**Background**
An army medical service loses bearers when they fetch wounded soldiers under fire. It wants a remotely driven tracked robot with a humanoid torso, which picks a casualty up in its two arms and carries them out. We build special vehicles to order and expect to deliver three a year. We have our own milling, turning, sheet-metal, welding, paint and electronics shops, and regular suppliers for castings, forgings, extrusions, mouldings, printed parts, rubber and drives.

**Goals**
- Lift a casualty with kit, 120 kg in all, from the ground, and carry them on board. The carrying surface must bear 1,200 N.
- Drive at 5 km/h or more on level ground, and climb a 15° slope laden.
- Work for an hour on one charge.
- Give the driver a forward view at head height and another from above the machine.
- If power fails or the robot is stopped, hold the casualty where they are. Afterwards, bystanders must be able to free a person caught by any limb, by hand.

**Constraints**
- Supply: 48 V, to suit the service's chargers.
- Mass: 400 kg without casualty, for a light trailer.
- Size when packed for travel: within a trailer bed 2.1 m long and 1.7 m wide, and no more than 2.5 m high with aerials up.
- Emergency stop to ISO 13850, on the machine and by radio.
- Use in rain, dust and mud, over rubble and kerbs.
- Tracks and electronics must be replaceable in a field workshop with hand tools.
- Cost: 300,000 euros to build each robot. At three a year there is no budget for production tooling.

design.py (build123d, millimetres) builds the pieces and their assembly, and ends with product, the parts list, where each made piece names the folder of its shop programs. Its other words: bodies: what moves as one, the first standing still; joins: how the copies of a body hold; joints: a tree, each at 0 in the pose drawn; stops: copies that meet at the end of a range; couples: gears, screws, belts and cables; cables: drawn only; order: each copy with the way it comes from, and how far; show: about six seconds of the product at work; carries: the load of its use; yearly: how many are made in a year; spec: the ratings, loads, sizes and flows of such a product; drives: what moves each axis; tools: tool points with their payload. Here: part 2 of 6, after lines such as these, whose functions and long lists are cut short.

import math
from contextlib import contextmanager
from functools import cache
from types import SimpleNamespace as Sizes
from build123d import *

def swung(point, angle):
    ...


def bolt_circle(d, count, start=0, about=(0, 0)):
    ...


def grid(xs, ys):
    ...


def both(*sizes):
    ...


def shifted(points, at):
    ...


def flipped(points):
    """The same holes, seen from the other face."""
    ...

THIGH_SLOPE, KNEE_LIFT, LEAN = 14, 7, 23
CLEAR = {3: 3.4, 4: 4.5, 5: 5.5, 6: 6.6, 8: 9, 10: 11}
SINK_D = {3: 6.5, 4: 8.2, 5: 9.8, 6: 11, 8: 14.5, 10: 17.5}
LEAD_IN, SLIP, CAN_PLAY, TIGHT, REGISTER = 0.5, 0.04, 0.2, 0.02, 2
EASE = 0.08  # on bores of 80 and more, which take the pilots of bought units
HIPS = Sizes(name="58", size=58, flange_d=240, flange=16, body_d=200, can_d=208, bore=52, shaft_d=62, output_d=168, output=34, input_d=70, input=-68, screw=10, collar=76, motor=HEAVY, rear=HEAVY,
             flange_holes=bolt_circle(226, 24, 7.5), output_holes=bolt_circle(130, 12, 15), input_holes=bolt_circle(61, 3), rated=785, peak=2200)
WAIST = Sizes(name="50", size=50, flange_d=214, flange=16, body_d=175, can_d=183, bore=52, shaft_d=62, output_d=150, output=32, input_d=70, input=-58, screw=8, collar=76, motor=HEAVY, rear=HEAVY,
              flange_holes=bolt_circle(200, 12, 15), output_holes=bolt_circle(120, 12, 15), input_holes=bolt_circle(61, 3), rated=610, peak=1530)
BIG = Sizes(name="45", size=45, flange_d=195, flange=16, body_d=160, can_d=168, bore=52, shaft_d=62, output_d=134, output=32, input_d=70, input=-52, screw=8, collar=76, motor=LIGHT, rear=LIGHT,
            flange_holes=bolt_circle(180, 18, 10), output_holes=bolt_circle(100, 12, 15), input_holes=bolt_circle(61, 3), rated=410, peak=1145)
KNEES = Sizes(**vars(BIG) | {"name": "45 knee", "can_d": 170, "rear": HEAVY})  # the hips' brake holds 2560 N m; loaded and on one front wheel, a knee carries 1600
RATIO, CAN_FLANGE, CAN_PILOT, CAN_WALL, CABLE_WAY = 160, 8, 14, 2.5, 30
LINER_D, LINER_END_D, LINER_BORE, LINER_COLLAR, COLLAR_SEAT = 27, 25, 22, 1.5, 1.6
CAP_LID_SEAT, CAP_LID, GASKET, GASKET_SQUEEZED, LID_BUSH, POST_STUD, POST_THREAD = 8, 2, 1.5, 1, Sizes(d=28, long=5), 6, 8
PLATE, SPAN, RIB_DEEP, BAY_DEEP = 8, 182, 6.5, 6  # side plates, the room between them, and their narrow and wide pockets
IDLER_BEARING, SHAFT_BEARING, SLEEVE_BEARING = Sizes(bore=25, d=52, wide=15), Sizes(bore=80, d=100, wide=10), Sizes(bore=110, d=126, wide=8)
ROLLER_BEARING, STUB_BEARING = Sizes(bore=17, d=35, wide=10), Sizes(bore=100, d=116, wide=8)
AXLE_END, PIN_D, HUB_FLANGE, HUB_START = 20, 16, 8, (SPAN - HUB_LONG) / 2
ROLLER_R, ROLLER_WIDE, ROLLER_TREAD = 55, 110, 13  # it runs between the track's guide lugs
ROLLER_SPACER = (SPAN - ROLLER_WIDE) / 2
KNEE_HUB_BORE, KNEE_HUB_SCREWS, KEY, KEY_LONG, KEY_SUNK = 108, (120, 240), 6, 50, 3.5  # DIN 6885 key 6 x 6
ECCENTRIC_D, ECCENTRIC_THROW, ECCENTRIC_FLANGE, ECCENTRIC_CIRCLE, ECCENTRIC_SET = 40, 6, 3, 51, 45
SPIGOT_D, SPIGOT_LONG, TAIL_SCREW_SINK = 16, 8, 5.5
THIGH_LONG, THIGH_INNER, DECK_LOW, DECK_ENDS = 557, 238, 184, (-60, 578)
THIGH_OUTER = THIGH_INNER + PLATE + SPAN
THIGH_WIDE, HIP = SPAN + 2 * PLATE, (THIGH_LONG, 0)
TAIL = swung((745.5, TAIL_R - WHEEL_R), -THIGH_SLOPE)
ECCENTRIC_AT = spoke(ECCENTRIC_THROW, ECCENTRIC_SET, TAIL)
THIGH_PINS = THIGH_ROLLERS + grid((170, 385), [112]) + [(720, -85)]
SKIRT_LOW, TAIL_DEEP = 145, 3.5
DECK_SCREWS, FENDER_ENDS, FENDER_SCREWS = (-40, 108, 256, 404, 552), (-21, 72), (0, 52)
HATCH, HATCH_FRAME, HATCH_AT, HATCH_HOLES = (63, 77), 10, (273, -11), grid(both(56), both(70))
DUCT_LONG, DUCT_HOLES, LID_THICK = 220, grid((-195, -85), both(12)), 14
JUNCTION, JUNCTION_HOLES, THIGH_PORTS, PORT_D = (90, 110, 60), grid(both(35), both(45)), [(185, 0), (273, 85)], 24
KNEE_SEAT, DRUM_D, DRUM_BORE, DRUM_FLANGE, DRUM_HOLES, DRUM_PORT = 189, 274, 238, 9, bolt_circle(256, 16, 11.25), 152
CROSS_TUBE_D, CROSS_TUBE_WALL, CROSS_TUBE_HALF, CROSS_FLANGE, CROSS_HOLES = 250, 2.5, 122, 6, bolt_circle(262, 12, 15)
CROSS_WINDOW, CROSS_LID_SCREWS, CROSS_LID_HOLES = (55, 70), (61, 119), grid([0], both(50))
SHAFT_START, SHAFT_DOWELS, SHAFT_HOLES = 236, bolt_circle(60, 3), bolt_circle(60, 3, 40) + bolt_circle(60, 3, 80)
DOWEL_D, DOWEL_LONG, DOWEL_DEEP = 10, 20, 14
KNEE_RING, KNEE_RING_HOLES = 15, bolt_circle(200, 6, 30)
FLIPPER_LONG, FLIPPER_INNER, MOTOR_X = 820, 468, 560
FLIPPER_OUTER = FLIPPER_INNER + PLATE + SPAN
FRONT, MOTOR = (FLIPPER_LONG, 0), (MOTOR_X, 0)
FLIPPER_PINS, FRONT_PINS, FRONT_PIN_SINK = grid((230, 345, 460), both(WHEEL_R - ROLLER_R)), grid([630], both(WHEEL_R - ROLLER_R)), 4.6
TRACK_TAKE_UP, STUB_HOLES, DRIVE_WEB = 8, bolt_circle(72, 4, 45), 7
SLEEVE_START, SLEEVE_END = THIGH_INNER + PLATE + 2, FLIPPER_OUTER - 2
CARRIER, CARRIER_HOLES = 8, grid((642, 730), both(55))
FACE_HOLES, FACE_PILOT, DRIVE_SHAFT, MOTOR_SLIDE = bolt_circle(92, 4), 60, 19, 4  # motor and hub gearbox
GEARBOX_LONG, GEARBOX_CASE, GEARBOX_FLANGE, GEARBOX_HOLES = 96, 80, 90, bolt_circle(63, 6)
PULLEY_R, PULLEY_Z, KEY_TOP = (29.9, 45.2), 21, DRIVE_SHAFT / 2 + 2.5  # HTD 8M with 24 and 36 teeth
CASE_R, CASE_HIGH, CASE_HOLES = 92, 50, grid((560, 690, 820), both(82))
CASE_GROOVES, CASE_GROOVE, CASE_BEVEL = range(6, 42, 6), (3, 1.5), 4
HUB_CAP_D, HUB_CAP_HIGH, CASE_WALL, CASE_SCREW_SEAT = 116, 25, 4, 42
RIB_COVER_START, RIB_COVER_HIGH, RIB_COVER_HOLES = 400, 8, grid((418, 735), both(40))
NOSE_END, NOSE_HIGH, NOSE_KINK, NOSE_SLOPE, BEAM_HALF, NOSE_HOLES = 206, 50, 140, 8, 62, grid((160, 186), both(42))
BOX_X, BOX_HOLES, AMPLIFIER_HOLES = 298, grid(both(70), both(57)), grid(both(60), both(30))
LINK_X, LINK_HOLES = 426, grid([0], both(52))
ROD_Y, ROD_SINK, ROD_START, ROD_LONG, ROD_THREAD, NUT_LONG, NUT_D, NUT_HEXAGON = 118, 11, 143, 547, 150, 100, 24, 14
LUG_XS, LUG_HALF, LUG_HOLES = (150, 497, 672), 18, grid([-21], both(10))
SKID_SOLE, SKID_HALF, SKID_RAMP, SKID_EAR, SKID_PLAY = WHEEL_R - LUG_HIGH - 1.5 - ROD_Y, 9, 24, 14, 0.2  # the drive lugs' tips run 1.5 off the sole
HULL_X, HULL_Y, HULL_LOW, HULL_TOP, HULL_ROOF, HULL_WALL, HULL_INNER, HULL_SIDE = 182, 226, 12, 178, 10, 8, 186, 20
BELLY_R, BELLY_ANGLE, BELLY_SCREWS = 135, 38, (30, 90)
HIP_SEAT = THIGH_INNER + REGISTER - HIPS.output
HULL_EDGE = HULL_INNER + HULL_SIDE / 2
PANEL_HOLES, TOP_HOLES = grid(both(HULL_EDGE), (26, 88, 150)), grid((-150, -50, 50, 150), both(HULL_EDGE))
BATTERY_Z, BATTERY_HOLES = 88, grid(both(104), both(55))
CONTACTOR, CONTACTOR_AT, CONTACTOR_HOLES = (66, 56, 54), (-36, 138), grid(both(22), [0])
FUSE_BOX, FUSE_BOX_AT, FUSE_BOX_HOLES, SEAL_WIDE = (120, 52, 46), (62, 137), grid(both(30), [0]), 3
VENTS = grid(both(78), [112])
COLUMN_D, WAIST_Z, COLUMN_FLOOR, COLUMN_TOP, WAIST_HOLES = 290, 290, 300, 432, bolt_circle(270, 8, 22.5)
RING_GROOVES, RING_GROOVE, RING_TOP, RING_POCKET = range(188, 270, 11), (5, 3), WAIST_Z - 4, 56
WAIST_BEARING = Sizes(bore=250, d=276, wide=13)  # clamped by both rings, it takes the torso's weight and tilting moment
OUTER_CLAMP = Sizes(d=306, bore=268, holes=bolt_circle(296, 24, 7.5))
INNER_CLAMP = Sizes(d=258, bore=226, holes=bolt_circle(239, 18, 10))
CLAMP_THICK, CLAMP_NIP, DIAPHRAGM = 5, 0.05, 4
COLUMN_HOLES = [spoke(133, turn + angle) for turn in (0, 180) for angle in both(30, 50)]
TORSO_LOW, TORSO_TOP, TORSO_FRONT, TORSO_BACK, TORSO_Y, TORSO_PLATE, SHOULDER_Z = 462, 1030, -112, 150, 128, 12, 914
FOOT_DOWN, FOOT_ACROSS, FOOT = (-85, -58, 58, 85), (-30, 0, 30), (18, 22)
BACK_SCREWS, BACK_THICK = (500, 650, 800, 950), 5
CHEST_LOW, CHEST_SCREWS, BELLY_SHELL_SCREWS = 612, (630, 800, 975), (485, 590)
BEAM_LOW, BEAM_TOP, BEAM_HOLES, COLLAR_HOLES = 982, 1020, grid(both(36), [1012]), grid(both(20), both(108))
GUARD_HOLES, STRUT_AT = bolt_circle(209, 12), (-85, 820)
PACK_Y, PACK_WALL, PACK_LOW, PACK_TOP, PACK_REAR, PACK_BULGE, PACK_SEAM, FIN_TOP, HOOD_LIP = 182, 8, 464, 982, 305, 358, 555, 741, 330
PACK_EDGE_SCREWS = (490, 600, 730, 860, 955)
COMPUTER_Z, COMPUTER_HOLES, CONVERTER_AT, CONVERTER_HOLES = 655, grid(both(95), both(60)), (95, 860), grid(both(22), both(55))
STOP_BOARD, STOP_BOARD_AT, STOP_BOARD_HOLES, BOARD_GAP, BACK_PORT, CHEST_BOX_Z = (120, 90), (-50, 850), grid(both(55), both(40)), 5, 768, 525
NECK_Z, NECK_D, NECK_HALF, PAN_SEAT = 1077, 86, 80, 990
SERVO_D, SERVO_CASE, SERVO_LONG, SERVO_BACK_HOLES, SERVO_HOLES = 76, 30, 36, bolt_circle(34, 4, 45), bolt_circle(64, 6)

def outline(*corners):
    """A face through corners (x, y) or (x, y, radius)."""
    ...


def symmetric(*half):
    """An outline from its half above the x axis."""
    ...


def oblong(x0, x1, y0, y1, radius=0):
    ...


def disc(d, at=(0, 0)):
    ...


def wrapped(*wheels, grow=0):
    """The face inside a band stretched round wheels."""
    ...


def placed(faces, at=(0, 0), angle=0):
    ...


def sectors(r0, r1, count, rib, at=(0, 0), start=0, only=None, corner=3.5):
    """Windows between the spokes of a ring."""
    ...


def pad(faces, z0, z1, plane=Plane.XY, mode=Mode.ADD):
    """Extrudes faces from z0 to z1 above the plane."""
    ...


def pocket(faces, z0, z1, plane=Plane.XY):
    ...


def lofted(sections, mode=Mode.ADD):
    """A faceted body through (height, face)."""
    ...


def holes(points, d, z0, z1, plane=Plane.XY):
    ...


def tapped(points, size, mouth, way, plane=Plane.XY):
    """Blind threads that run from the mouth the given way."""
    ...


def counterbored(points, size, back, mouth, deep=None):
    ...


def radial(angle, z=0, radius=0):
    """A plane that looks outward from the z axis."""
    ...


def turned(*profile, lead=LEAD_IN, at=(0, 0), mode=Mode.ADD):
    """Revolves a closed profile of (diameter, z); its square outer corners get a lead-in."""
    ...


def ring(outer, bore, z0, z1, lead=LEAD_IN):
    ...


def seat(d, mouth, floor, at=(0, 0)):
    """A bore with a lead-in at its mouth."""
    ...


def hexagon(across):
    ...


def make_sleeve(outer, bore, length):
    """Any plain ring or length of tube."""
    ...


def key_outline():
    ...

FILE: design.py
def make_tail_axle():
    """Screwed to both eccentrics, it ties the side plates. With these off, the tail wheel drops out and the track is slack."""
    with BuildPart() as axle:
        ring(IDLER_BEARING.bore + 0.01, 0, 0, SPAN)
        for end, way in ((0, 1), (SPAN, -1)):
            seat(SPIGOT_D, end, end + way * (SPIGOT_LONG + 0.5))
            tapped([(0, 0)], 10, end + way * SPIGOT_LONG, way)
    return axle.part


def make_tail_eccentric():
    """Its spigot carries one end of the tail axle; turned from hole to hole, it tensions the rear track."""
    axle = (-ECCENTRIC_THROW, 0)
    with BuildPart() as eccentric:
        pad(disc(62), 0, ECCENTRIC_FLANGE)
        pad(disc(ECCENTRIC_D - 0.1), -PLATE, 0)
        pad(disc(SPIGOT_D - SLIP, axle), -PLATE - SPIGOT_LONG, -PLATE)
        holes([axle], CLEAR[10], -PLATE - SPIGOT_LONG, ECCENTRIC_FLANGE)
        holes([axle], 18, ECCENTRIC_FLANGE - TAIL_SCREW_SINK, ECCENTRIC_FLANGE)
        holes(bolt_circle(ECCENTRIC_CIRCLE, 16), CLEAR[4], 0, ECCENTRIC_FLANGE)
    return eccentric.part


def make_spacer_pin(length, d=PIN_D):
    with BuildPart() as pin:
        ring(d, 0, 0, length)
        tapped([(0, 0)], 8, 0, 1)
        tapped([(0, 0)], 8, length, -1)
    return pin.part


def make_roller_axle():
    return make_spacer_pin(SPAN, ROLLER_BEARING.bore - TIGHT)


def make_roller():
    """Two treads, with a sealed bearing under each."""
    b, start = ROLLER_BEARING, ROLLER_SPACER
    half = [(31, start + b.wide), (b.d - 0.05, start + b.wide), (b.d - 0.05, start), (2 * ROLLER_R, start), (2 * ROLLER_R, start + ROLLER_TREAD), (37, start + ROLLER_TREAD)]
    with BuildPart() as roller:
        turned(*half, *[(d, SPAN - z) for d, z in reversed(half)])
        holes(bolt_circle(72, 6, 30), 24, 0, SPAN)
    return roller.part


# ---------------------------------------------------------------- knees

def make_knee_drum_blank():
    wall, flange, skin, spigot = KNEE_SEAT - CAN_FLANGE, THIGH_INNER - DRUM_FLANGE, DRUM_BORE + 6, CROSS_TUBE_D - 2 * CROSS_TUBE_WALL - 0.1
    with BuildPart() as blank:
        turned((DRUM_D, CROSS_TUBE_HALF), (DRUM_D, CROSS_TUBE_HALF + DRUM_FLANGE), (skin, CROSS_TUBE_HALF + DRUM_FLANGE), (skin, flange), (DRUM_D - 6, flange), (DRUM_D - 6, THIGH_INNER), (DRUM_BORE, THIGH_INNER),
               (DRUM_BORE, wall), (KNEES.can_d, wall), (KNEES.can_d, wall - 11), (DRUM_BORE, wall - 11), (DRUM_BORE, CROSS_TUBE_HALF - 3), (spigot, CROSS_TUBE_HALF - 3), (spigot, CROSS_TUBE_HALF))
    return blank.part


def make_knee_drum():
    """Houses the knee module, and is bolted between side plate and cross tube; z counts from the centre plane."""
    blank, wall = make_knee_drum_blank(), KNEE_SEAT - CAN_FLANGE
    with BuildPart() as drum:
        add(blank)
        holes(BIG.flange_holes, 6, wall - 11, wall)
        holes(bolt_circle(212, 24, 7.5), 21, wall - 11, wall)
        holes(DRUM_HOLES, 6, THIGH_INNER - DRUM_FLANGE, THIGH_INNER)
        holes(CROSS_HOLES, 6, CROSS_TUBE_HALF, CROSS_TUBE_HALF + DRUM_FLANGE)
        holes([(0, 0)], PORT_D, 110, DRUM_D / 2, radial(0, DRUM_PORT))
    return drum.part


def make_cross_tube():
    across, along = CROSS_WINDOW
    half = [(CROSS_TUBE_D - 2 * CROSS_TUBE_WALL, CROSS_TUBE_HALF), (DRUM_D, CROSS_TUBE_HALF), (DRUM_D, CROSS_TUBE_HALF - CROSS_FLANGE), (CROSS_TUBE_D, CROSS_TUBE_HALF - CROSS_FLANGE)]
    with BuildPart() as tube:
        turned(*half, *flipped(reversed(half)))
        holes(CROSS_HOLES, CLEAR[6], -CROSS_TUBE_HALF, CROSS_TUBE_HALF)
        pocket(oblong(-across, across, -along, along, 15), 0, CROSS_TUBE_D, radial(90))  # both knees are plugged in here
        for angle in CROSS_LID_SCREWS:
            holes(CROSS_LID_HOLES, 3, 110, CROSS_TUBE_D / 2, radial(angle))
    return tube.part


def make_cross_tube_lid():
    across, along = CROSS_WINDOW
    with BuildPart() as lid:
        ring(CROSS_TUBE_D + 6, CROSS_TUBE_D, -along - 12, along + 12, lead=0)
        pad(oblong(-across - 17, across + 17, -along - 10, along + 10, 10), 0, CROSS_TUBE_D, radial(90), Mode.INTERSECT)
        for angle in CROSS_LID_SCREWS:
            holes(CROSS_LID_HOLES, CLEAR[3], 110, CROSS_TUBE_D, radial(angle))
    return lid.part


def make_knee_flange():
    face, d = KNEE_SEAT + BIG.output, SHAFT_BEARING.bore
    with BuildPart() as flange:
        turned((CABLE_WAY, face + COLLAR_SEAT), (BIG.collar, face + COLLAR_SEAT), (BIG.collar, face), (BIG.output_d + EASE, face), (BIG.output_d + EASE, face - REGISTER), (140, face - REGISTER),
               (140, SHAFT_START), (d + 6, SHAFT_START), (d + 6, SLEEVE_START), (d + EASE, SLEEVE_START), (d + EASE, SHAFT_START), (CABLE_WAY, SHAFT_START))
        holes(BIG.output_holes, CLEAR[8], face, SHAFT_START)
        counterbored(SHAFT_HOLES, 8, SHAFT_START, face + COLLAR_SEAT)
        holes(SHAFT_DOWELS, DOWEL_D, face, SHAFT_START)
    return flange.part


def make_knee_shaft():
    """At each end three dowels carry the torque, and six screws clamp."""
    end, d = FLIPPER_OUTER + REGISTER, SHAFT_BEARING.bore + 0.01
    reamed = ((0, 0), (DOWEL_D, 0), (DOWEL_D, DOWEL_DEEP), (DOWEL_D - 0.2, DOWEL_DEEP + 0.5), (0, DOWEL_DEEP + 3.5))  # down to the drill's point
    with BuildPart() as shaft:
        turned((40, SHAFT_START), (d, SHAFT_START), (d, SHAFT_START + 24), (50, SHAFT_START + 64), (50, end - 56), (d, end - 16), (d, end), (40, end))
        for face, way in ((SHAFT_START, 1), (end, -1)):
            tapped(SHAFT_HOLES, 8, face, way)
            for at in SHAFT_DOWELS:
                turned(*[(across, face + way * deep) for across, deep in reamed], lead=0, at=at, mode=Mode.SUBTRACT)
    return shaft.part


def knee_hub_middles():
    return [z + PLATE + SPAN / 2 for z in (THIGH_INNER, FLIPPER_INNER)]


def make_knee_sleeve():
    """Turns on the knee shaft, and carries the drive from the front belt to the rear belt. One hub goes on from each end; the collar stops the inner one and the two bearings."""
    b, land, journal, collar = SHAFT_BEARING, KNEE_HUB_BORE - SLIP, SLEEVE_BEARING.bore + 0.01, SLEEVE_BEARING.bore + 4
    start, end = THIGH_OUTER - HUB_START, THIGH_OUTER + PLATE
    near, far = ([(across, hub + middle + z) for middle in both(48) for across, z in ((land, -19), (103, -19), (103, 19), (land, 19))] for hub in knee_hub_middles())
    with BuildPart() as sleeve:
        turned((b.d - TIGHT, SLEEVE_START), (land, SLEEVE_START), *near, (land, start), (collar, start), (collar, end), (journal, end), (journal, FLIPPER_INNER), (land, FLIPPER_INNER + 2), *far, (land, SLEEVE_END),
               (b.d - TIGHT, SLEEVE_END), (b.d - TIGHT, SLEEVE_END - b.wide), (98, SLEEVE_END - b.wide), (98, SLEEVE_START + b.wide), (b.d - TIGHT, SLEEVE_START + b.wide))
        for hub in knee_hub_middles():
            pocket(key_outline(), KNEE_HUB_BORE / 2 - KEY_SUNK, land, radial(0, hub))
            for angle in KNEE_HUB_SCREWS:
                holes([(0, 0)], 8, 0, land, radial(angle, hub))
    return sleeve.part


def make_bearing_spacer():
    b = SLEEVE_BEARING
    return make_sleeve(b.bore + 4, b.bore + 0.2, FLIPPER_INNER - THIGH_OUTER - PLATE - 2 * b.wide)


def make_hub_spacer():
    return make_sleeve(SLEEVE_BEARING.bore + 4, SLEEVE_BEARING.bore + 0.2, PLATE + HUB_START)


def make_knee_ring():
    b = SLEEVE_BEARING
    with BuildPart() as housing:
        pad(disc(226), 0, KNEE_RING)
        seat(b.d - TIGHT, 0, b.wide)
        pocket([disc(b.d - 5), *sectors(69, 109.5, 6, 16, start=30, corner=6)], 0, KNEE_RING)
        counterbored(KNEE_RING_HOLES, 6, 0, KNEE_RING)
    return housing.part


# ---------------------------------------------------------------- rear modules

def bricks(x0, x1, ys, length, high, rib=4):
    """Rows of staggered pockets."""
    cells = []
    for row, y in enumerate(ys):
        edges = [x0, *range(x0 + length // (1 + row % 2), x1 - 20, length), x1]
        cells += [oblong(a, b - rib, y, y + high, 3.5) for a, b in zip(edges, edges[1:])]
    return cells


def cell(*corners):
    """A pocket between ribs, with corners that the mill can reach."""
    return outline(*[(*corner, 3.5) for corner in corners])


def fender_plane():
    """Level, above the hip wheel."""
    return Plane(Location(HIP) * radial(90 - THIGH_SLOPE, 0, DECK_LOW).location)


def thigh_outline():
    """Its girth is less than the track's inside its guide lugs, so the track goes over it."""
    return wrapped((0, 0, 134), (*TAIL, 82), (*HIP, SKIRT_LOW), (90, SKIRT_LOW - 40, 40))


def deck_wall(low):
    """The wall that carries deck and fender, from the height low at its front end."""
    def behind_hip(x, y):
        return shifted([swung((x, y), -THIGH_SLOPE)], HIP)[0]

    knuckle = (THIGH_LONG + DECK_LOW * math.tan(math.radians(THIGH_SLOPE / 2)), DECK_LOW)
    pad(outline((DECK_ENDS[0], low), (100, low), behind_hip(FENDER_ENDS[1], 60), behind_hip(FENDER_ENDS[1], DECK_LOW), knuckle, (DECK_ENDS[0], DECK_LOW)), 0, PLATE)
    tapped([(-x, PLATE / 2) for x in FENDER_SCREWS], 4, 0, -1, fender_plane())


def deck_slots(*rows):
    return [oblong(a + 7, b - 7, *row, 3.5) for a, b in zip(DECK_SCREWS, DECK_SCREWS[1:]) for row in rows]


def thigh_holes():
    holes(THIGH_PINS, CLEAR[8], 0, PLATE)
    holes([HIP], AXLE_END, 0, PLATE)
    holes([ECCENTRIC_AT], ECCENTRIC_D, 0, PLATE)
    holes(bolt_circle(ECCENTRIC_CIRCLE, 4, ECCENTRIC_SET, ECCENTRIC_AT), 4, 0, PLATE)


def shared_pockets():
    """Along the floor, and below the hip."""
    low = bricks(140, 536, [-112], 66, 13) + bricks(400, 530, [-95], 66, 13) + bricks(232, 368, [-95], 68, 13) + bricks(150, 534, [-78], 64, 13) + bricks(312, 552, [-61], 60, 13)
    low += bricks(368, 468, [-44], 50, 13)
    return sectors(132, 174, 20, 4, HIP, 207, (1, 2)) + placed(low, angle=-THIGH_SLOPE)


def tail_pockets():
    """Shallow, since the tail wheel's side thrust bends the plates here."""
    low = bricks(536, 664, [-112], 66, 9) + bricks(562, 664, [-95], 51, 13) + bricks(534, 664, [-78], 64, 13) + bricks(552, 668, [-61], 60, 13)
    between = [cell((690, -10), (709, -10), (730, -62), (676, -62)), cell((718, -101), (746, -101), (765, -150), (718, -138)), cell((676, -146), (712, -101), (712, -138))]
    return sectors(40, 74, 8, 4, TAIL, -THIGH_SLOPE) + sectors(132, 174, 20, 4, HIP, 207, range(3, 6)) + placed(low, angle=-THIGH_SLOPE) + between


@cache
def make_left_thigh_outer_plate():
    x, y = HATCH_AT
    with BuildPart() as plate:
        pad(thigh_outline(), 0, PLATE)
        thigh_holes()
        tapped(grid(DECK_SCREWS[1:], [PLATE / 2]), 4, -SKIRT_LOW, 1, Plane.XZ)
        web = sectors(30, 72, 10, 4, HIP, 18, (0, 1, 2, 3, 5, 6, 7, 8, 9)) + sectors(76, 128, 16, 4, HIP, 191, range(15))
        rows = deck_slots((133, 141))[1:] + bricks(184, 376, (99, 116), 64, 13) + bricks(70, 162, (99, 116), 200, 13) + bricks(398, 474, (99, 116), 200, 13)
        rows += bricks(96, 450, [78], 70, 17) + bricks(120, 208, range(-92, 66, 17), 200, 13) + bricks(342, 428, (-106, -89, -72, -55, -38, 24, 42, 60), 200, 13) + bricks(212, 340, [-108], 64, 15)
        duct = [(THIGH_LONG + dx, dy) for dx, dy in DUCT_HOLES]
        pocket(shared_pockets() + web + rows + sectors(70, 116, 6, 18, start=30), PLATE - RIB_DEEP, PLATE)
        pocket(tail_pockets(), PLATE - TAIL_DEEP, PLATE)
        pocket(oblong(x - 50, x + 50, y - 64, y + 64, 10), 0, PLATE)
        drains = [oblong(a + 6, a + 56, -109, -102, 3.4) for a in (206, 272, 404, 470)] + [oblong(a + 6, a + 54, -92, -85, 3.4) for a in (400, 466)]
        pocket(placed(drains, angle=-THIGH_SLOPE), 0, PLATE)
        holes([(x + dx, y + dy) for dx, dy in HATCH_HOLES] + duct, 4, 0, PLATE)
        holes([(0, 0)], SLEEVE_BEARING.d - 5, 0, PLATE)
        holes(KNEE_RING_HOLES, 6, 0, PLATE)
    return plate.part


@cache
def make_left_deck_skirt():
    """Clamped between deck and outer plate by the deck's screws; it comes off to change the track."""
    with BuildPart() as skirt:
        deck_wall(SKIRT_LOW)
        pocket(thigh_outline(), 0, PLATE)
        pocket(deck_slots((150, 162), (167, 179)), PLATE - RIB_DEEP, PLATE)
        pocket([sectors(radius, radius + 8, 12, 4, HIP, 57, [0])[0] for radius in (149, 161)], PLATE - TAIL_DEEP, PLATE)  # grooves that follow the hip wheel
        holes(grid(DECK_SCREWS[1:], [PLATE / 2]), CLEAR[4], -DECK_LOW, -SKIRT_LOW, Plane.XZ)
        tapped([(DECK_SCREWS[0], PLATE / 2)], 4, -DECK_LOW, 1, Plane.XZ)
    return skirt.part


@cache
def make_left_thigh_inner_plate():
    with BuildPart() as plate:
        pad(thigh_outline(), 0, PLATE)
        deck_wall(60)
        fillet([e for e in plate.edges().filter_by(Axis.Z) if 100 < e.center().Y < 125], 12)
        thigh_holes()
        tapped(grid(DECK_SCREWS, [PLATE / 2]), 4, -DECK_LOW, 1, Plane.XZ)
        bays = [oblong(*box, 6) for box in ((142, 228, -90, -18), (142, 228, 18, 98), (248, 298, -110, 68), (318, 422, -108, -6), (318, 422, 0, 98), (186, 370, 104, 136), (398, 474, 104, 136), (96, 158, 104, 136))]
        pocket(shared_pockets() + bays + sectors(90, 126, 12, 8, HIP, only=range(8)) + sectors(78, 117, 8, 8, start=22.5) + deck_slots((142, 162), (167, 179)), 0, RIB_DEEP)
        pocket(tail_pockets() + sectors(90, 126, 12, 8, HIP, only=range(8, 12)), 0, TAIL_DEEP)
        seat(HIPS.output_d + EASE, 0, REGISTER, HIP)
        holes([HIP], HIPS.collar, REGISTER, REGISTER + COLLAR_SEAT)
        holes(shifted(HIPS.output_holes, HIP), CLEAR[10], 0, PLATE)
        holes([(0, 0)], 146, 0, PLATE)
        holes(DRUM_HOLES, CLEAR[6], 0, PLATE)
        holes([(HATCH_AT[0] + x, HATCH_AT[1] + y) for x, y in JUNCTION_HOLES], CLEAR[4], 0, PLATE)
        holes(THIGH_PORTS, PORT_D, 0, PLATE)
    return plate.part


def make_hatch():
    x, y = HATCH
    with BuildPart() as hatch:
        pad(oblong(-x, x, -y, y, 6), 0, LID_THICK)
        pad(oblong(-x - HATCH_FRAME, x, -y - HATCH_FRAME, y + HATCH_FRAME, 4), 0, 3)  # frame
        pad([oblong(-16, 16, edge - 7, edge + 7, 3) for edge in both(y)], 0, LID_THICK)  # latch tabs
        fillet([e for e in hatch.edges().filter_by(Axis.Z) if abs(abs(e.center().X) - 16) < 0.1 and abs(abs(e.center().Y) - y) < 0.1], 3.5)
        pocket([oblong(13 - x, x - 13, 5 - y, y - 5, 10), oblong(0, x + 10, 3, 19)], 0, LID_THICK - 1.5)
        counterbored(HATCH_HOLES, 4, 0, LID_THICK)
        pocket([oblong(-46, -6, row, row + 4.5, 2.2) for row in range(-56, 0, 9)], 0, LID_THICK)  # vents
        pad(oblong(-50, 14, 3, 8, 2), LID_THICK, LID_THICK + 2)  # latch bar
    return hatch.part


def make_cable_duct():
    with BuildPart() as duct:
        pad(symmetric((-DUCT_LONG, 18), (22, 18, 17)), 0, LID_THICK)
        turned((0, 0), (66, 0), (66, 5), (56, 5), (56, 3), (48, 3), (48, 8), (0, 8))  # hub boss
        pad(disc(16), LID_THICK, LID_THICK + 2)  # centre stud
        pocket(oblong(-DUCT_LONG - 10, 12, -7, 7, 6.5), 0, LID_THICK - 1.5)
        counterbored(DUCT_HOLES, 4, 0, LID_THICK, 2.5)
    return duct.part


def make_grommet(hole, bore, panel, curve=0):
    """In a curved wall, its inner lip stands off by the curve."""
    with BuildPart() as grommet:
        turned((bore, -2 - curve), (hole + 4, -2 - curve), (hole + 4, -curve), (hole, -curve), (hole, panel), (hole + 4, panel), (hole + 4, panel + 2), (bore, panel + 2))
    return grommet.part


def make_unit_box(length, width, height, screws, size):
    """A bought unit in a plain case, with threads in its base."""
    with BuildPart() as case:
        pad(oblong(-length / 2, length / 2, -width / 2, width / 2, 4), 0, height)
        chamfer(case.edges().group_by(Axis.Z)[-1], 1.5)
        tapped(screws, size, 0, 1)
    return case.part


# ---------------------------------------------------------------- front modules

def lug_screws(*xs):
    return [(x + along, sign * (ROD_Y + across)) for x in xs for across, along in LUG_HOLES for sign in (-1, 1)]


def slots(points, d, travel):
    return [wrapped((x - travel, y, d / 2), (x + travel, y, d / 2)) for x, y in points]


def make_flipper_inner_plate():
    """Its ribbed face, toward the robot's middle, is on top."""
    with BuildPart() as plate:
        pad(wrapped((0, 0, 128), (*FRONT, 128)), 0, PLATE)
        fins = [oblong(a, b, y - 5, y + 5, 3.5) for a, b in ((128, 218), (242, 333), (357, 448), (472, 618), (642, 700)) for y in both(54, 68, 82, 96, 110)]
        bays = [oblong(a, a + 50, y - 14, y + 14, 3.5) for a in (708, 764) for y in both(68, 102)]
        spine = [oblong(a, b, y - 4, y + 4, 3.5) for a, b in ((128, 408), (428, 725)) for y in both(40)] + [oblong(128, 764, -32, 32, 10)] + sectors(70, 120, 6, 18, start=30)
        pocket(fins + bays + spine + sectors(62, 86, 10, 6, FRONT, -90, range(5)) + sectors(92, 120, 14, 6, FRONT, -90, range(7)), PLATE - RIB_DEEP, PLATE)
        pocket(slots(shifted(STUB_HOLES, FRONT), CLEAR[8], TRACK_TAKE_UP), 0, PLATE)
        holes([(0, 0)], SLEEVE_BEARING.d - 5, 0, PLATE)
        holes(KNEE_RING_HOLES, 6, 0, PLATE)
        holes(FLIPPER_PINS + FRONT_PINS, CLEAR[8], 0, PLATE)
        holes(RIB_COVER_HOLES, 4, 0, PLATE)
    return plate.part


def make_rib_cover():
    """The long rib on the inner plate, from an upright strap to a boss over the wheel stub's screws."""
    start, high = RIB_COVER_START, RIB_COVER_HIGH
    with BuildPart() as cover:
        pad(oblong(start, FLIPPER_LONG, -46, 46) + disc(116, FRONT), 0, high - 1)
        pad([oblong(start, start + 36, -118, 118, 4), disc(70, FRONT)], 0, high)
        pocket(oblong(start + 2, FLIPPER_LONG, -44, 44) + disc(112, FRONT) + oblong(start + 2, start + 34, -116, 116, 2), 0, high - 3)
        pocket([oblong(start + 44, FLIPPER_LONG - 60, y - 2, y + 2, 1.5) for y in both(9, 27)], high - 1.7, high)
        pad([disc(11, point) for point in RIB_COVER_HOLES] + [oblong(start, FLIPPER_LONG - 50, y - 1, y + 1) for y in (-18, 0, 18)], 0, high - 2)
        counterbored(RIB_COVER_HOLES, 4, 0, high, high - 4)
    return cover.part


def make_flipper_outer_plate():
    with BuildPart() as plate:
        pad(symmetric((-122, 112, 111), (90, 132, 60), (170, 132, 4), (176, 86, 8), (196, 86, 8), (220, 132, 6), (375, 132, 6), (400, 86, 8), (436, 86, 8), (446, 112, 8),
                      (476, 132, 6), (517, 132, 4), (523, 86, 8), (596, 86, 8), (618, 105, 6), (641, 105, 6), (641, 86, 6), (750, 86, 12)), 0, PLATE)
        fins = [oblong(a, b, y - 3.75, y + 3.75, 3.5) for a, b, row in ((-85, 40, 70), (-72, 48, 82), (-56, 56, 94), (-30, 126, 106), (40, 126, 118), (222, 374, 110), (230, 368, 122)) for y in both(row)]
        pocket(fins, PLATE - RIB_DEEP, PLATE)
        pocket([outline((46, 66 * sign, 5.5), (132, 66 * sign, 5.5), (86, 102 * sign, 5.5)) for sign in (-1, 1)], 0, PLATE)
        pocket([outline((a, 68 * sign, 3.5), (b, 68 * sign, 3.5), (min(b, 312), 102 * sign, 3.5), (max(a, 264), 102 * sign, 3.5)) for a, b in ((246, 275), (280, 296), (301, 330)) for sign in (-1, 1)], 0, PLATE)  # barred window
        pocket(slots([MOTOR], 112, TRACK_TAKE_UP + MOTOR_SLIDE), 0, PLATE)  # the motor moves with the carrier
        pocket([oblong(-102, -50, -56, 56, 10), oblong(BOX_X - 50, BOX_X + 50, -62, 62, 10), oblong(154, 228, -32, 32, 10), oblong(376, 408, -62, 62, 10), oblong(444, 484, -62, 62, 10)], 0, 4)
        seat(SHAFT_BEARING.bore + EASE + SLIP, 0, REGISTER)
        holes([(0, 0)], CABLE_WAY, 0, PLATE)
        holes([(LINK_X, 0)], PORT_D, 0, PLATE)
        holes(SHAFT_DOWELS, DOWEL_D, 0, PLATE)
        holes(SHAFT_HOLES + FLIPPER_PINS, CLEAR[8], 0, PLATE)
        counterbored(FRONT_PINS, 8, 0, PLATE, FRONT_PIN_SINK)
        pocket([oblong(658, 714, -44, 44, 10), oblong(60, 146, -40, 40, 10)], 0, PLATE)
        holes(CARRIER_HOLES, 8, 0, PLATE)
        holes(NOSE_HOLES, 6, 0, PLATE)
        holes([(LINK_X + x, y) for x, y in LINK_HOLES], 6, 0, PLATE)
        holes([(BOX_X + x, y) for x, y in BOX_HOLES + AMPLIFIER_HOLES], 4, 0, PLATE)
        holes(lug_screws(*LUG_XS[:2]), CLEAR[5], 0, PLATE)
    return plate.part


def make_carrier():
    """Carries motor and hub gearbox, is the belt case's back wall, and slides to tension the front track."""
    with BuildPart() as carrier:
        pad(symmetric((MOTOR_X - 95, 95, 94), (632, 95, 10), (652, 132, 6), (740, 132, 100), (FLIPPER_LONG + 124, 118, 117)), 0, CARRIER)
        pocket([oblong(698, end, y - 3.75, y + 3.75, 3.5) for row, end in ((100, 850), (111, 810), (122, 750)) for y in both(row)], CARRIER - 3, CARRIER)
        pocket(slots(CARRIER_HOLES, CLEAR[8], TRACK_TAKE_UP), 0, CARRIER)
        pocket([oblong(626, 760, -42, 42, 12), *[oblong(664, 708, y - 12, y + 12, 6) for y in both(59)], *[sectors(60, 84, 2, 20, centre, start, [0], 6)[0] for centre, start in ((MOTOR, 90), (FRONT, -90))]], CARRIER - RIB_DEEP, CARRIER)
        holes([FRONT], FACE_PILOT, 0, CARRIER)
        holes(shifted(FACE_HOLES, FRONT), CLEAR[8], 0, CARRIER)
        pocket(slots([MOTOR], FACE_PILOT + EASE, MOTOR_SLIDE) + slots(shifted(FACE_HOLES, MOTOR), CLEAR[8], MOTOR_SLIDE), 0, CARRIER)  # the motor slides to tension the toothed belt
        holes(CASE_HOLES, 5, 0, CARRIER)
        holes(lug_screws(LUG_XS[2]), CLEAR[5], 0, CARRIER)
    return carrier.part

def make_rod_lug(high):
    """Its hole runs along y; it stands on z = 0."""
    with BuildPart() as lug:
        pad(symmetric((-28, LUG_HALF, 3), (ROD_SINK, LUG_HALF, 2)), 0, high + ROD_SINK)
        holes([(0, high)], PIN_D + 0.25, -LUG_HALF, LUG_HALF, Plane.XZ)
        tapped(LUG_HOLES, 5, 0, 1)
    return lug.part


def make_rod_seat():
    """The rod's end bears on the floor of its hole, and a set screw keeps it from turning with the nut."""
    with BuildPart() as lug:
        pad(symmetric((-28, ROD_SINK, 3), (ROD_SINK, ROD_SINK, 8)), -LUG_HALF, LUG_HALF)
        seat(PIN_D + 0.25, LUG_HALF, ROD_START - LUG_XS[0])
        holes(LUG_HOLES, 5, -ROD_SINK, ROD_SINK, Plane.XZ)
        holes([(0, 0)], 5, 0, 28, radial(180))
    return lug.part


def make_tension_rod():
    with BuildPart() as rod:
        ring(PIN_D, 0, 0, ROD_LONG)
    return rod.part


def make_tension_nut():
    with BuildPart() as nut:
        turned((17, 0), (NUT_D, 0), (NUT_D, NUT_LONG), (PIN_D, NUT_LONG), (PIN_D, NUT_LONG - 28), (17, NUT_LONG - 28))
        pocket([placed([oblong(10.5, 15, -6, 6)], angle=angle)[0] for angle in range(0, 360, 60)], 0, NUT_HEXAGON)  # for a 21 spanner
    return nut.part


def make_skid(start, end, bore, ears):
    """Shields the lower tensioner: when a stone lifts the track, its drive lugs slide on this ramped sole. z runs along the rod, and x toward the track."""
    back = ROD_SINK + SKID_PLAY / 2
    with BuildPart() as skid:
        pad(outline((back, start), (back + 2, start), (SKID_SOLE, start + SKID_RAMP, 40), (SKID_SOLE, end - SKID_RAMP, 40), (back + 2, end), (back, end)), -SKID_HALF, SKID_HALF, Plane.XZ)
        for z in ears:
            pad([disc(bore + 6), oblong(0, back + 1, -SKID_HALF, SKID_HALF)], z, z + SKID_EAR)
        holes([(0, 0)], bore + SKID_PLAY, start, end)
    return skid.part


def make_rod_skid():
    """Threaded on the rod between seat and guide, on both of which it lies."""
    first, last = LUG_XS[0] + LUG_HALF + SKID_PLAY / 2, LUG_XS[1] - LUG_HALF - SKID_PLAY / 2 - SKID_EAR
    return make_skid(LUG_XS[0] - 50, LUG_XS[1] + 46, PIN_D, [first + (last - first) * k / 3 for k in range(4)])


def make_nut_skid():
    """Threaded on the nut clear of its hexagon, with an ear on each side of the carrier's lug."""
    near, far = LUG_XS[2] - LUG_HALF - SKID_PLAY / 2, LUG_XS[2] + LUG_HALF + SKID_PLAY / 2
    start = LUG_XS[2] - LUG_HALF - NUT_LONG + NUT_HEXAGON
    return make_skid(start, LUG_XS[2] + 48, NUT_D, (start + 10, near - SKID_EAR, far))


def make_drive_case(length):
    """The case of the traction motor or of the hub gearbox, hanging from its face."""
    with BuildPart() as case:
        turned((0, -length), (110, -length), (110, 0), (FACE_PILOT - SLIP, 0), (FACE_PILOT - SLIP, 4), (0, 4), lead=1)
        holes([(0, 0)], DRIVE_SHAFT + 0.1, -GEARBOX_CASE, 4)
        tapped(FACE_HOLES, 8, 0, -1)
    return case.part


def make_drive_shaft():
    with BuildPart() as shaft:
        pad(disc(DRIVE_SHAFT), 0.1 - GEARBOX_CASE, PULLEY_Z + 26)
        pad(oblong(0, KEY_TOP, -3, 3), PULLEY_Z, PULLEY_Z + 26)  # DIN 6885 key 6 x 6
    return shaft.part


def make_gearbox_flange():
    with BuildPart() as flange:
        ring(GEARBOX_FLANGE - SLIP, 0, -GEARBOX_LONG, -GEARBOX_CASE - 0.1)
        holes(GEARBOX_HOLES, 8, -GEARBOX_LONG, -GEARBOX_CASE - 0.1)
    return flange.part


def make_pulley(radius, flange):
    """The large one has no flanges, so that the belt slides on from the side."""
    rim = 2 * (radius + flange)
    with BuildPart() as pulley:
        turned((DRIVE_SHAFT, 0), (rim, 0), (rim, 2), (2 * radius, 2), (2 * radius, 24), (rim, 24), (rim, 26), (DRIVE_SHAFT, 26))
        pocket(oblong(0, KEY_TOP + 0.3, -3, 3), 0, 26)
        holes([(0, 0)], 5, 0, radius, radial(0, 13))
    return pulley.part


def make_toothed_belt():
    wheels = ((*MOTOR, PULLEY_R[0]), (*FRONT, PULLEY_R[1]))
    with BuildPart() as belt:
        pad(wrapped(*wheels, grow=2.6), -10, 10)
        pocket(wrapped(*wheels), -10, 10)
    return belt.part


def case_outline(less=0):
    return wrapped((*MOTOR, CASE_R - less), (*FRONT, CASE_R - less))


def make_belt_case():
    """Only a cover, bedded on a gasket: it lifts off to tension the track or the belt."""
    roof, top = CASE_HIGH - CASE_WALL - 0.5, CASE_HIGH + HUB_CAP_HIGH
    wedge = Plane((FLIPPER_LONG - 50, 0, top - 2)).rotated((0, -25, 0))
    with BuildPart() as case:
        pad(case_outline(), 0, CASE_HIGH)
        chamfer(case.edges().group_by(Axis.Z)[-1], CASE_BEVEL)
        for z in CASE_GROOVES:
            pocket(Face(case_outline(-2).outer_wire(), [case_outline(CASE_GROOVE[1]).outer_wire()]), z, z + CASE_GROOVE[0])
        fins = [oblong(640, 718, y - 3.75, y + 3.75, 3.5) for y in (0, *both(12, 24))]
        bays = [oblong(x, x + 60, y - 17, y + 17, 3.5) for x in (630, 696) for y in both(56)]
        pocket(fins + bays + sectors(28, 66, 6, 6, MOTOR) + [disc(40, MOTOR)], CASE_HIGH - 2.5, CASE_HIGH)
        pad(outline((FLIPPER_LONG - 99, CASE_HIGH), (FLIPPER_LONG - 50, top - 2), (FLIPPER_LONG - 50, CASE_HIGH)), -26, 26, Plane.XZ)  # ribbed fairing
        pocket([oblong(-46, -10, y - 2.5, y + 2.5) for y in (0, *both(10, 20))], -3, 2, wedge)
        turned((0, roof), (HUB_CAP_D, roof), (HUB_CAP_D, top), (0, top), lead=1, at=FRONT)
        pocket(sectors(20, 48, 8, 5, FRONT), top - 1.5, top)
        pocket(case_outline(CASE_WALL), 0, roof)
        holes([FRONT], HUB_CAP_D - 5, roof, top - 3.5)
        pad([disc(15, point) for point in CASE_HOLES], 0, roof)
        pad([disc(10, point) for point in CASE_HOLES], -GASKET_SQUEEZED, 0)
        counterbored(CASE_HOLES, 5, -GASKET_SQUEEZED, CASE_HIGH, CASE_HIGH - CASE_SCREW_SEAT)
    return case.part


def make_case_gasket():
    """Cut from closed-cell EPDM foam."""
    with BuildPart() as gasket:
        pad(case_outline(), 0, GASKET)
        pocket(case_outline(CASE_WALL), 0, GASKET)
    return gasket.part


def make_beam_nose():
    slope = Plane((NOSE_KINK, 0, NOSE_HIGH)).rotated((0, -NOSE_SLOPE, 0))
    with BuildPart() as nose:
        pad(symmetric((-75, 42, 40), (NOSE_KINK, BEAM_HALF, 100), (NOSE_END, BEAM_HALF)), 0, NOSE_HIGH)
        pocket(oblong(-250, 0, -80, 80), 0, 50, slope)
        pocket([oblong(start, -10, y - 3.75, y + 3.75, 3.5) for row, start in ((6, -205), (18, -200), (30, -185), (42, -100)) for y in both(row)], -4, 0, slope)
        pocket([oblong(NOSE_KINK + 8, NOSE_END - 8, y - 25, y + 25, 6) for y in both(29)], NOSE_HIGH - 4, NOSE_HIGH)
        for sign in (-1, 1):  # a sunk panel in each flank
            pocket(oblong(NOSE_KINK + 14, NOSE_END - 6, 6, NOSE_HIGH - 8, 4), sign * (BEAM_HALF - 2), sign * BEAM_HALF, Plane.XZ)
        pocket(symmetric((-71, 38, 36), (150, 58, 10)), 0, 14)
        pocket([oblong(-12, 150, -42, 42, 10), oblong(0, NOSE_END + 20, -12, 12)], 0, 22)  # cable way
        pocket(oblong(46, 150, -47, 47, 10), 0, 30)
        pocket([oblong(100, 150, -52, 52, 10), oblong(100, 200, -33, 33, 10)], 0, 38)
        counterbored(NOSE_HOLES, 6, 0, NOSE_HIGH - 4, 8)
    return nose.part


def make_amplifier_box():
    with BuildPart() as box:
        pad(oblong(-90, 90, -BEAM_HALF, BEAM_HALF, 4), 0, 54)
        pocket([oblong(-87, 87, -52, 52, 10), oblong(-64, 64, -59, 59, 10)], 0, 50)
        pocket(oblong(-95, 95, -12, 12), 0, 22)  # cable way
        pocket([oblong(x - 40, x + 40, y - 24, y + 24, 6) for x, y in grid(both(43), both(27))], 52, 54)
        counterbored(BOX_HOLES, 4, 0, 54, 6)
    return box.part


def make_traction_amplifier():
    with BuildPart() as case:
        pad(oblong(-68, 68, -40, 40, 4), 0, 5)
        pad(oblong(-54, 54, -40, 40, 4), 5, 44)
        pad(oblong(-66, 66, -16, 16, 2), 5, 22)  # a socket at each end
        holes(AMPLIFIER_HOLES, CLEAR[4], 0, 5)
    return case.part


def make_beam_link():
    with BuildPart() as link:
        pad(oblong(-36, 36, -BEAM_HALF, BEAM_HALF, 3), 0, 46)
        pocket([outline((-30, sign * y, 3.5), (30, sign * (y + 24), 3.5), (30, sign * (y + 34), 3.5), (-30, sign * (y + 10), 3.5)) for y in (2, 20) for sign in (-1, 1)]
               + [outline((-20, 0, 3.5), (30, -20, 3.5), (30, 20, 3.5))], 36, 46)
        pocket([oblong(-40, 40, -26, 26), *[oblong(x - 12.5, x + 12.5, -58, 58, 8) for x in both(19.5)]], 0, 33)  # cable way
        counterbored(LINK_HOLES, 6, 0, 46, 18)
    return link.part


# ---------------------------------------------------------------- hull and waist

def belly_outline(grow=0):
    """The hull's underside: two slopes that run into an arc about the hip."""
    radius, sin, cos = BELLY_R + grow, math.sin(math.radians(BELLY_ANGLE)), math.cos(math.radians(BELLY_ANGLE))
    x = (radius + (HULL_LOW - GASKET_SQUEEZED) * sin) / cos
    return (-x, HULL_LOW - GASKET_SQUEEZED), (0, -radius / sin, radius), (x, HULL_LOW - GASKET_SQUEEZED)


def belly_slope(angle):
    return radial(angle, 0, BELLY_R)


def make_hull_side():
    top, floor, edge = HULL_TOP - HULL_ROOF, HIP_SEAT - CAN_FLANGE - HULL_INNER, HULL_SIDE / 2
    keel = belly_outline()[1]
    corner = keel[1] + HULL_X / math.tan(math.radians(BELLY_ANGLE))
    with BuildPart() as side:
        pad(outline((-HULL_X, corner), keel, (HULL_X, corner), (HULL_X, top), (-HULL_X, top)), 0, HULL_SIDE)
        bays = [oblong(sign * x, sign * 160, z, z + 42, 8) for sign in (-1, 1) for x, z in ((125, 12), (110, 59), (74, 106))] + [oblong(-68, 68, 126, 148, 8)]
        pocket(bays, 4, HULL_SIDE)
        holes([(0, 0)], HIPS.flange_d + 2, floor, HULL_SIDE)
        seat(HIPS.can_d, floor, 0)
        holes(HIPS.flange_holes, 6, 0, floor)
        holes(shifted(CONTACTOR_HOLES, CONTACTOR_AT) + shifted(FUSE_BOX_HOLES, FUSE_BOX_AT), CLEAR[5], 0, floor)
        tapped([(x, edge) for x, y in TOP_HOLES if y > 0], 6, -top, 1, Plane.XZ)
        for sign, angle in ((1, -BELLY_ANGLE), (-1, 180 + BELLY_ANGLE)):
            tapped([(z, edge) for y, z in PANEL_HOLES if y > 0], 6, sign * HULL_X, -sign, Plane.YZ)
            tapped([(sign * along, HULL_SIDE / 2) for along in BELLY_SCREWS], 4, 0, -1, belly_slope(angle))
    return side.part


def make_hull_panel():
    """The finned front or rear wall."""
    with BuildPart() as panel:
        pad(oblong(-HULL_Y, HULL_Y, HULL_LOW, HULL_TOP, 3), 0, HULL_WALL)
        fins = []
        for y in both(*range(12, 100, 12), *range(116, 186, 12)):
            spans = [(24, 88), (136, 166)] if abs(abs(y) - VENTS[1][0]) < 22 else [(24, 166)]
            fins += [oblong(y - 3.75, y + 3.75, *span, 3.5) for span in spans]
        pocket(fins + [oblong(y - 5, y + 5, z, z + 40, 3.5) for y in both(214) for z in (24, 75, 126)], HULL_WALL - RIB_DEEP, HULL_WALL)
        holes(PANEL_HOLES, CLEAR[6], 0, HULL_WALL)
        holes([(y, BATTERY_Z + z) for y, z in BATTERY_HOLES], CLEAR[5], 0, HULL_WALL)
        holes(VENTS, 12, 0, HULL_WALL)
    return panel.part


def make_vent_plug():
    with BuildPart() as plug:
        turned((0, -HULL_WALL), (12, -HULL_WALL), (12, 0), (38, 0), (38, 3), (22, 3), (22, 10), (0, 10))
        pocket(hexagon(8), 5, 10)
        holes(bolt_circle(30, 4, 45), 4, 1.5, 3)
    return plug.part


def make_hull_top():
    with BuildPart() as top:
        pad(oblong(-HULL_X, HULL_X, -HULL_Y, HULL_Y), 0, HULL_ROOF)
        holes([(0, 0)], 254, 0, HULL_ROOF)
        corners = [outline(*[(sx * x, sy * y, 7.5) for x, y in ((150, 4), (178, 4), (178, 182), (112, 182), (112, 104), (150, 40))]) for sx, sy in grid((-1, 1), (-1, 1))]
        pocket(corners + [oblong(4 - HULL_X, HULL_X - 4, y - 8, y + 8, 7.5) for y in both(HULL_Y - 11)], 0, HULL_ROOF - 2)
        holes(WAIST_HOLES, CLEAR[8], 0, HULL_ROOF)
        holes(TOP_HOLES, CLEAR[6], 0, HULL_ROOF)
    return top.part


def make_belly_pan():
    """Half of the finned underside; z runs across the hull."""
    with BuildPart() as pan:
        pad(outline(*belly_outline(4)), -HULL_Y, HULL_Y)
        for z in range(-174, 175, 12):
            pad(outline(*belly_outline(9)), z - 2.5, z + 2.5)
        pocket(outline(*belly_outline()), -HULL_Y, HULL_Y)
        pad(oblong(62, 72, -176.5, 176.5), 1, 10, belly_slope(-BELLY_ANGLE))  # cross rib
        holes(grid([67], range(-162, 163, 54)), 5, 8.5, 10, belly_slope(-BELLY_ANGLE))  # screw dimples
        pocket(oblong(-250, GASKET_SQUEEZED / 2, -250, 50), -HULL_Y, HULL_Y)
        holes(grid(BELLY_SCREWS, both(HULL_EDGE)), CLEAR[4], -1, 5, belly_slope(-BELLY_ANGLE))
    return pan.part


def make_waist_ring_blank():
    wall, bore, shoulder = WAIST_Z - WAIST.output - CAN_FLANGE, WAIST_BEARING.d + TIGHT, RING_TOP - WAIST_BEARING.wide
    top, (wide, deep) = RING_TOP - CLAMP_NIP, RING_GROOVE
    grooves = [corner for z in RING_GROOVES for corner in ((COLUMN_D, z), (COLUMN_D - 2 * deep, z), (COLUMN_D - 2 * deep, z + wide), (COLUMN_D, z + wide))]
    with BuildPart() as blank:
        turned((256, HULL_TOP), (COLUMN_D, HULL_TOP), (COLUMN_D, shoulder + 2), (OUTER_CLAMP.d, shoulder + 2), (OUTER_CLAMP.d, top), (bore, top), (bore, shoulder), (270, shoulder), (270, wall),
               (WAIST.can_d, wall), (WAIST.can_d, wall - 11), (256, wall - 11))
        turned(*grooves, (COLUMN_D + 4, grooves[-1][1]), (COLUMN_D + 4, grooves[0][1]), lead=0, mode=Mode.SUBTRACT)
    return blank.part


def make_waist_ring():
    blank = make_waist_ring_blank()
    with BuildPart() as waist:
        add(blank)
        pocket(sectors(108, 138, 8, 22, start=22.5, corner=12), HULL_TOP, HULL_TOP + RING_POCKET)
        holes(WAIST.flange_holes, 6, HULL_TOP, RING_TOP)
        holes(OUTER_CLAMP.holes, 5, HULL_TOP, RING_TOP)
        tapped(WAIST_HOLES, 8, HULL_TOP, 1)
    return waist.part


def make_clamp_ring(clamp):
    with BuildPart() as washer:
        pad(disc(clamp.d), 0, CLAMP_THICK)
        holes([(0, 0)], clamp.bore, 0, CLAMP_THICK)
        holes(clamp.holes, CLEAR[5], 0, CLAMP_THICK)
    return washer.part


def make_column_blank():
    """Its thin floor takes the reducer's torque, and gives with the height of the bearing."""
    under, floor, journal, skirt = RING_TOP + CLAMP_THICK + 1, WAIST_Z + DIAPHRAGM, WAIST_BEARING.bore + TIGHT, RING_TOP - WAIST_BEARING.wide + CLAMP_NIP
    with BuildPart() as blank:
        turned((WAIST.collar, WAIST_Z), (INNER_CLAMP.bore, WAIST_Z), (INNER_CLAMP.bore, skirt), (journal, skirt), (journal, RING_TOP), (256, RING_TOP), (256, under), (COLUMN_D - 6, under),
               (COLUMN_D - 6, COLUMN_TOP), (252, COLUMN_TOP), (252, COLUMN_FLOOR), (240, floor), (WAIST.collar, floor))
    return blank.part


def make_column():
    blank, radius = make_column_blank(), COLUMN_D / 2 - 3
    with BuildPart() as column:
        add(blank)
        for angle in (90, 270):  # upright flutes in both sides
            for x in range(6, 103, 12):
                pocket([oblong(at - 4, at + 4, 304, 404 if x > 60 else 426, 3.5) for at in both(x)], round(math.sqrt(radius ** 2 - (x + 4) ** 2)) - (10 if x < 90 else 7), radius, radial(angle))
        for angle in (0, 180):  # flats at front and back, each over two gusset pockets
            pocket(oblong(-70, 70, 325, COLUMN_TOP), radius - 10, radius, radial(angle))
            pocket([cell((sign * 8, 301), (sign * 48, 301), (sign * 48, 323)) for sign in (-1, 1)], radius - 12, radius, radial(angle))
        pocket([placed([cell((7, 0), (46, -39), (46, 39))], (0, 378), turn)[0] for turn in range(0, 360, 90)], radius - 14, radius, radial(180))  # cross brace
        pocket([disc(28, (y, 410)) - disc(12, (y, 410)) for y in both(36)] + [oblong(-17, 17, 402, 422, 3.5), outline((-46, 392, 3.5), (-46, 331, 40), (46, 331, 40), (46, 392, 3.5))],
               radius - 13, radius, radial(0))  # two round plugs and a plate over a shield
        holes(WAIST.output_holes, CLEAR[8], WAIST_Z, COLUMN_FLOOR)
        tapped(INNER_CLAMP.holes, 5, RING_TOP - WAIST_BEARING.wide, 1)
        tapped(COLUMN_HOLES, 8, COLUMN_TOP, -1)
    return column.part


# ---------------------------------------------------------------- torso

def make_torso_base():
    high, foot = TORSO_LOW - COLUMN_TOP, TORSO_Y + TORSO_PLATE + FOOT[0]
    with BuildPart() as base:
        pad(symmetric((-148, 88, 6), (-102, foot, 6), (102, foot, 6), (TORSO_BACK, 130, 6)), 0, high)
        pocket(symmetric((-134, 80, 12), (-100, 122, 12), (-46, 122, 4), (-46, 153, 12), (46, 153, 12), (46, 122, 4), (138, 122, 12)), 10, high)
        holes([(0, 0)], 230, 0, 10)
        holes(COLUMN_HOLES, CLEAR[8], 0, 10)
        tapped(grid(FOOT_DOWN, both(foot - FOOT[0] / 2)), 8, high, -1)
    return base.part


def make_foot_bar():
    wide, high = FOOT
    with BuildPart() as bar:
        pad(oblong(-100, 100, -wide / 2, wide / 2, 2), 0, high)
        holes(grid(FOOT_DOWN, [0]), CLEAR[8], 0, high)
        holes(grid(FOOT_ACROSS, [high / 2]), 10, -wide / 2, wide / 2, Plane.XZ)
    return bar.part


def shoulder_line(less=0):
    return (TORSO_BACK, 988 - less), (105, TORSO_TOP - less, 30), (-55, TORSO_TOP - less, 60), (TORSO_FRONT, 1008 - less)


@cache
def make_left_torso_side():
    with BuildPart() as side:
        pad(outline((TORSO_FRONT, TORSO_LOW), (TORSO_BACK, TORSO_LOW), *shoulder_line()), 0, TORSO_PLATE)
        pocket([oblong(-85, 95, z, z + 8, 3.5) for z in range(494, 596, 13)], TORSO_PLATE - 5.5, TORSO_PLATE)  # cooling ribs
        pocket(oblong(-94, 104, 488, 600, 6), TORSO_PLATE - 1.5, TORSO_PLATE)  # their frame
        pocket([outline((-98, 622, 6), (112, 622, 6), (112, 655, 6), (-98, 655, 6)), outline((-98, 663, 6), (112, 663, 6), (112, 742, 30), (-98, 742, 6))], TORSO_PLATE - 3, TORSO_PLATE)
        pocket([oblong(x, x + 106, z, z + 96, 10) for x, z in grid((-92, 20), (604, 706))] + [oblong(100, 144, 512, 590, 10), oblong(114, 146, 812, 940, 10)], 0, 7)
        seat(BIG.can_d, TORSO_PLATE, 0, (0, SHOULDER_Z))
        holes([(x, SHOULDER_Z + z) for x, z in BIG.flange_holes], 6, 0, TORSO_PLATE)
        holes([(x, SHOULDER_Z + z) for x, z in GUARD_HOLES], 4, 0, TORSO_PLATE)
        counterbored(BEAM_HOLES, 5, 0, TORSO_PLATE)
        holes([STRUT_AT], CLEAR[8], 0, TORSO_PLATE)
        holes(grid(FOOT_ACROSS, [TORSO_LOW + FOOT[1] / 2]), CLEAR[10], 0, TORSO_PLATE)
        tapped(grid(BACK_SCREWS, [TORSO_PLATE / 2]), 6, TORSO_BACK, -1, Plane.YZ)
        tapped(grid(CHEST_SCREWS + BELLY_SHELL_SCREWS, [TORSO_PLATE / 2]), 4, TORSO_FRONT, 1, Plane.YZ)
    return side.part


def make_back_plate():
    half = PACK_Y + PACK_WALL
    with BuildPart() as plate:
        pad(oblong(-half, half, PACK_LOW, PACK_TOP, 2), 0, BACK_THICK)
        holes([(0, BACK_PORT)], 50, 0, BACK_THICK)
        pocket([oblong(-82, 82, COMPUTER_Z - 62, COMPUTER_Z + 62, 12), oblong(-112, 50, 908, 964, 12), *[oblong(y - 26, y + 26, 484, 568, 12) for y in (-90, 0, 90)]], 0, BACK_THICK)
        pocket([oblong(-96, -4, 820, 884, 12), *[oblong(y - 36, y + 36, 732, 794, 12) for y in both(80)]], 0, BACK_THICK)
        pocket([oblong(y - 17, y + 17, z, z + 118, 8) for y, z in grid(both(160), range(474, 900, 126))], 1.5, BACK_THICK)
        holes([(y, CHEST_BOX_Z + z) for z, y in JUNCTION_HOLES], CLEAR[4], 0, BACK_THICK)
        holes(grid(both(TORSO_Y + TORSO_PLATE / 2), BACK_SCREWS), CLEAR[6], 0, BACK_THICK)
        holes(grid(both(half - PACK_WALL / 2), PACK_EDGE_SCREWS) + shifted(COMPUTER_HOLES, (0, COMPUTER_Z)) + shifted(CONVERTER_HOLES, CONVERTER_AT), CLEAR[4], 0, BACK_THICK)
        holes(shifted(STOP_BOARD_HOLES, STOP_BOARD_AT), 3, 0, BACK_THICK)
    return plate.part


def make_shoulder_beam():
    """Ties the sides above the shoulder modules, and carries the neck."""
    with BuildPart() as beam:
        pad(oblong(-46, 46, -TORSO_Y, TORSO_Y), BEAM_LOW, BEAM_TOP)
        pocket([oblong(-60, 60, y, 2 * y) for y in both(90)], BEAM_LOW, SHOULDER_Z + BIG.can_d / 2 + 2)
        seat(SERVO_D + 0.2, BEAM_TOP, PAN_SEAT)
        counterbored(SERVO_BACK_HOLES, 4, PAN_SEAT, BEAM_LOW)
        pocket([oblong(-38, 38, y - 20, y + 20, 10) for y in both(64)] + [oblong(-11, 11, y - 16, y + 16, 10) for y in both(107)] + [disc(12)], BEAM_LOW, BEAM_TOP)
        holes(COLLAR_HOLES, 4, BEAM_LOW, BEAM_TOP)
        for sign in (-1, 1):
            tapped(BEAM_HOLES, 5, sign * TORSO_Y, -sign, Plane.XZ)
    return beam.part


def chest_section(front, half, wall=0):
    """A level cut through the faceted front; with a wall, the room behind it."""
    side = TORSO_Y + TORSO_PLATE
    return symmetric((front + wall, half - wall / 2), (TORSO_FRONT - 9 - wall, side - 3.5 * wall), (TORSO_FRONT + wall, side - 3.5 * wall))


def shell_screws(heights):
    points = grid(both(TORSO_Y + TORSO_PLATE / 2), heights)
    holes(points, CLEAR[4], TORSO_FRONT - 4, TORSO_FRONT, Plane.YZ)
    holes(points, SINK_D[4], TORSO_FRONT - 60, TORSO_FRONT - 4, Plane.YZ)


def make_chest_shell():
    rows = ((CHEST_LOW, -154, 85), (800, -166, 72), (845, -185, 70), (977, -185, 70), (1008, -126, 60))
    with BuildPart() as shell:
        lofted([(z, chest_section(front, half)) for z, front, half in rows])
        lofted([(z + shift, chest_section(front, half, 3)) for (z, front, half), shift in zip(rows, (-1, 1, 1, -3, -4))], Mode.SUBTRACT)
        pad(outline((-56, 690), (56, 690), (62, 792), (-62, 792)), -159, -150, Plane.YZ)
        pad(outline((-56, 690), (56, 690), (62, 792), (-62, 792)), -168, -159, Plane.YZ)  # breast plate
        pocket(outline((-34, 705, 5), (34, 705, 5), (44, 778, 5), (-44, 778, 5)), -170, -156, Plane.YZ)
        holes(grid(both(60), (853, 969)), 7, -186, -183.5, Plane.YZ)  # screw dimples
        shell_screws(CHEST_SCREWS)
    return shell.part


def make_belly_shell():
    with BuildPart() as shell:
        pad(chest_section(-148, 88), TORSO_LOW + 0.5, CHEST_LOW - 0.5)
        pocket(chest_section(-148, 88, 4), TORSO_LOW, CHEST_LOW)
        pad(oblong(-84, 84, 484, 604, 6), -153, -148, Plane.YZ)
        pocket([outline((5 * sign, z), (76 * sign, z + 36), (76 * sign, z + 44), (5 * sign, z + 8)) for z in range(492, 556, 15) for sign in (-1, 1)], -153, -149, Plane.YZ)  # chevron ribs
        shell_screws(BELLY_SHELL_SCREWS)
    return shell.part


def make_collar_shell():
    with BuildPart() as shell:
        pad(outline(*shoulder_line(), *reversed(shoulder_line(4))), 0.4 - TORSO_Y, TORSO_Y - 0.4, Plane.XZ)
        pad([disc(16, point) for point in COLLAR_HOLES], BEAM_TOP, TORSO_TOP - 1)
        counterbored(COLLAR_HOLES, 4, BEAM_TOP, TORSO_TOP, TORSO_TOP - BEAM_TOP - 3)
        holes([(0, 0)], NECK_D + 4, BEAM_TOP, TORSO_TOP)
    return shell.part


def make_shoulder_guard():
    """The black ring round a shoulder module's flange."""
    with BuildPart() as guard:
        turned((197, 0), (222, 0), (222, 24), (197, 24), lead=1)
        holes(GUARD_HOLES, CLEAR[4], 0, 24)
    return guard.part
